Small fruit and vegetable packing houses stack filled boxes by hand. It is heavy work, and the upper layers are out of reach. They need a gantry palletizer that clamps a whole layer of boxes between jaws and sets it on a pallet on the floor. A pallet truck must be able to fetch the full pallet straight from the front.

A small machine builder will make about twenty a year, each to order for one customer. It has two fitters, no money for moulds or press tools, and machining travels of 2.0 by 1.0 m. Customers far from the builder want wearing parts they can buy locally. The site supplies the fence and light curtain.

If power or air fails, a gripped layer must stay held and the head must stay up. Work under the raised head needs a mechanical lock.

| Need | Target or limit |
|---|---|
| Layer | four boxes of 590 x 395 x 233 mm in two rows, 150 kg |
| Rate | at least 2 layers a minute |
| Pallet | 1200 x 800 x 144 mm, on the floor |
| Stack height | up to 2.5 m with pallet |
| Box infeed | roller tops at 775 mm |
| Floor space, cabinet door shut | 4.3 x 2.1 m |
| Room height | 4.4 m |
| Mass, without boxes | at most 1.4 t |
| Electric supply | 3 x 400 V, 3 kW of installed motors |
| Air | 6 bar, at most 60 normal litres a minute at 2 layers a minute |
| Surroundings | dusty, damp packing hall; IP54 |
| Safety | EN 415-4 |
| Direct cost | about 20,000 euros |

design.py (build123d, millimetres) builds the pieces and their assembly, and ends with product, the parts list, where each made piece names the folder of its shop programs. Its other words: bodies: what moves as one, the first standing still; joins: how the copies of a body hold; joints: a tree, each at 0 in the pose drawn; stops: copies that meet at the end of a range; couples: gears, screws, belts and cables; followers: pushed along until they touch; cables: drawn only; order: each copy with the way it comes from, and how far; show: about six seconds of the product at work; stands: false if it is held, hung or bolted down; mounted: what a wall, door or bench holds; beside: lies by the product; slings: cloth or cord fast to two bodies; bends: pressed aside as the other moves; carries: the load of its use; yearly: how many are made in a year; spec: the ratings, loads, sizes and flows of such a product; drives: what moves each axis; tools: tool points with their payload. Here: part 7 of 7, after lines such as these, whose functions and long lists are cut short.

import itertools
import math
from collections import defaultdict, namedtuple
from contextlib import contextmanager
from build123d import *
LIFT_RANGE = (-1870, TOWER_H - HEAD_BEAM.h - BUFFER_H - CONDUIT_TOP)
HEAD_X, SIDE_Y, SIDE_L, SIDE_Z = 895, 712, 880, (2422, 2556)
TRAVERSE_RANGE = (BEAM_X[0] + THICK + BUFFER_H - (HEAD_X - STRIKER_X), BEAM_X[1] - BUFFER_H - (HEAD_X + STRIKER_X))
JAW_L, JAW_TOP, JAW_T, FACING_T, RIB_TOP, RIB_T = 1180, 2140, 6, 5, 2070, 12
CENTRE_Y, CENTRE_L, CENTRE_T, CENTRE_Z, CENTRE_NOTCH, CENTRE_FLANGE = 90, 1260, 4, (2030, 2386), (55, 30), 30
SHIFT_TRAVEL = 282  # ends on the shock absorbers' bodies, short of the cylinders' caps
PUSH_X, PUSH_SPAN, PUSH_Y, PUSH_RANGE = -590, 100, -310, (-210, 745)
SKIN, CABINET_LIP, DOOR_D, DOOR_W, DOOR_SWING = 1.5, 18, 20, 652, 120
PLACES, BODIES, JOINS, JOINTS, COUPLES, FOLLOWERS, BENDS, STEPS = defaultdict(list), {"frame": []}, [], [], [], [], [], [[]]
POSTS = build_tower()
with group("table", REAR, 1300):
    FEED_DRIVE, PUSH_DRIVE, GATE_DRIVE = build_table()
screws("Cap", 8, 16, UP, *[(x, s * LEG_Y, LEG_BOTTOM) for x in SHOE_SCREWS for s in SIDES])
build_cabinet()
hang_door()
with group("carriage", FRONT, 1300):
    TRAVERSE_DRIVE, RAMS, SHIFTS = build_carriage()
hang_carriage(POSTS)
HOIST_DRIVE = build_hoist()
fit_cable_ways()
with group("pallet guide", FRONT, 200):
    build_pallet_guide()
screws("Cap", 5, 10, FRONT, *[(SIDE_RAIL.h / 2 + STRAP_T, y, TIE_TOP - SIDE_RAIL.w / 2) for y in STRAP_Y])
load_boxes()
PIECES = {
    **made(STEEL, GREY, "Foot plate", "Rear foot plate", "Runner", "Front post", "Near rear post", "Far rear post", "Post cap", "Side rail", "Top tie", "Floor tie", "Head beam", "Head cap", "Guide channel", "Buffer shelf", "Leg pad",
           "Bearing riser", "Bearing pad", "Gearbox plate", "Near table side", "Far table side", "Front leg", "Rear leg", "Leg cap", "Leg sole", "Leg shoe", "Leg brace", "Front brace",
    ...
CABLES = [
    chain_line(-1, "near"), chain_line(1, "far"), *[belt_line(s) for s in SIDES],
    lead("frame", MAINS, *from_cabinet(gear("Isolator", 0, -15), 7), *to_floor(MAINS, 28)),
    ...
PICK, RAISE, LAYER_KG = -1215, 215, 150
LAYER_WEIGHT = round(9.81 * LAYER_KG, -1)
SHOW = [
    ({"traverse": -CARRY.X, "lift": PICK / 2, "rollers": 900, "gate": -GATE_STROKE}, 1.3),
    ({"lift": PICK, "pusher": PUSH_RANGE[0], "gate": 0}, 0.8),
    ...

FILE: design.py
product = {
    "name": "Layer palletizer with clamping jaws",
    "yearly": 20,
    "pieces": PIECES,
    "bodies": BODIES,
    "joins": JOINS,
    "joints": JOINTS,
    "couples": COUPLES,
    "followers": FOLLOWERS,
    "stops": [{"joint": joint, "at": at, "between": pair} for joint, ends, pairs in (
        ("lift", LIFT_RANGE, (["Striker-5", "Buffer-1"], ["Conduit-1", "Buffer-3"])),
        ("traverse", TRAVERSE_RANGE, (["Striker-1", "Buffer-5"], ["Striker-2", "Buffer-6"])),
        ("centre plate", (SHIFT_TRAVEL,), (["Centre plate-1", "Shock body-1"],)),
        ("pusher", PUSH_RANGE, (["Rail block-1", "Rail stop-1"], ["Rail block-1", "Rail stop-2"])),
        ("door", (0, DOOR_SWING), (["Cabinet door-1", "Cabinet wrap-1"], ["Door leaf-1", "Cabinet wrap-1"]))) for at, pair in zip(ends, pairs)],
    "slings": [["Hanging chain-1", "frame", "carriage"], ["Lying chain-1", "carriage", "trolley"]],
    "bends": BENDS,
    "drives": [
        {"joint": "lift", "by": HOIST_DRIVE, "rated": 4700, "peak": 7000, "speed": 315, "brake": True},
        {"joint": "traverse", "by": TRAVERSE_DRIVE, "rated": 630, "peak": 940, "speed": 465, "brake": True},
        # Both long cylinders pull on both jaws, and both slim ones move the centre plate: each line names one and gives the force of the pair
        {"joint": "near jaw", "by": RAMS[0], "with": "far jaw", "rated": 1980, "peak": 1980, "speed": 400},
        {"joint": "far jaw", "by": RAMS[1], "with": "near jaw", "rated": 1980, "peak": 1980, "speed": 400},
        {"joint": "centre plate", "by": SHIFTS[1], "rated": 490, "peak": 490, "speed": 300},
        {"joint": "pusher", "by": PUSH_DRIVE, "rated": 630, "peak": 940, "speed": 300, "brake": True},
        {"joint": "rollers", "by": FEED_DRIVE, "rated": 30, "peak": 45, "speed": 560, "brake": True},
        {"joint": "gate", "by": GATE_DRIVE, "rated": 415, "peak": 415, "speed": 200}],
    "tools": [{"on": "Centre plate-1", "at": [HEAD_X, CENTRE_Y, JAW_TOP], "payload_kg": LAYER_KG}],
    "cables": CABLES,
    "order": STEPS[0],
    "show": [{"move": move, "seconds": seconds} for move, seconds in SHOW],
    "stands": False,
    "mounted": [f"{piece}-{k + 1}" for piece in ("Foot plate", "Rear foot plate", "Levelling foot") for k in range(len(PLACES[piece]))],  # the floor anchors belong to the site
    "beside": ["Pallet-1"],
    "carries": [{"on": ["Near jaw plate-1", "Jaw plate-1", "Centre plate-1"], "newtons": LAYER_WEIGHT}, {"on": [f"Roller-{k}" for k in range(1, 18)], "newtons": LAYER_WEIGHT}],
    "spec": {"grams": 1250000,
             "size": [3849, 1870, 4000], "volts": 400, "watts": 3000, "ip": 54},
}
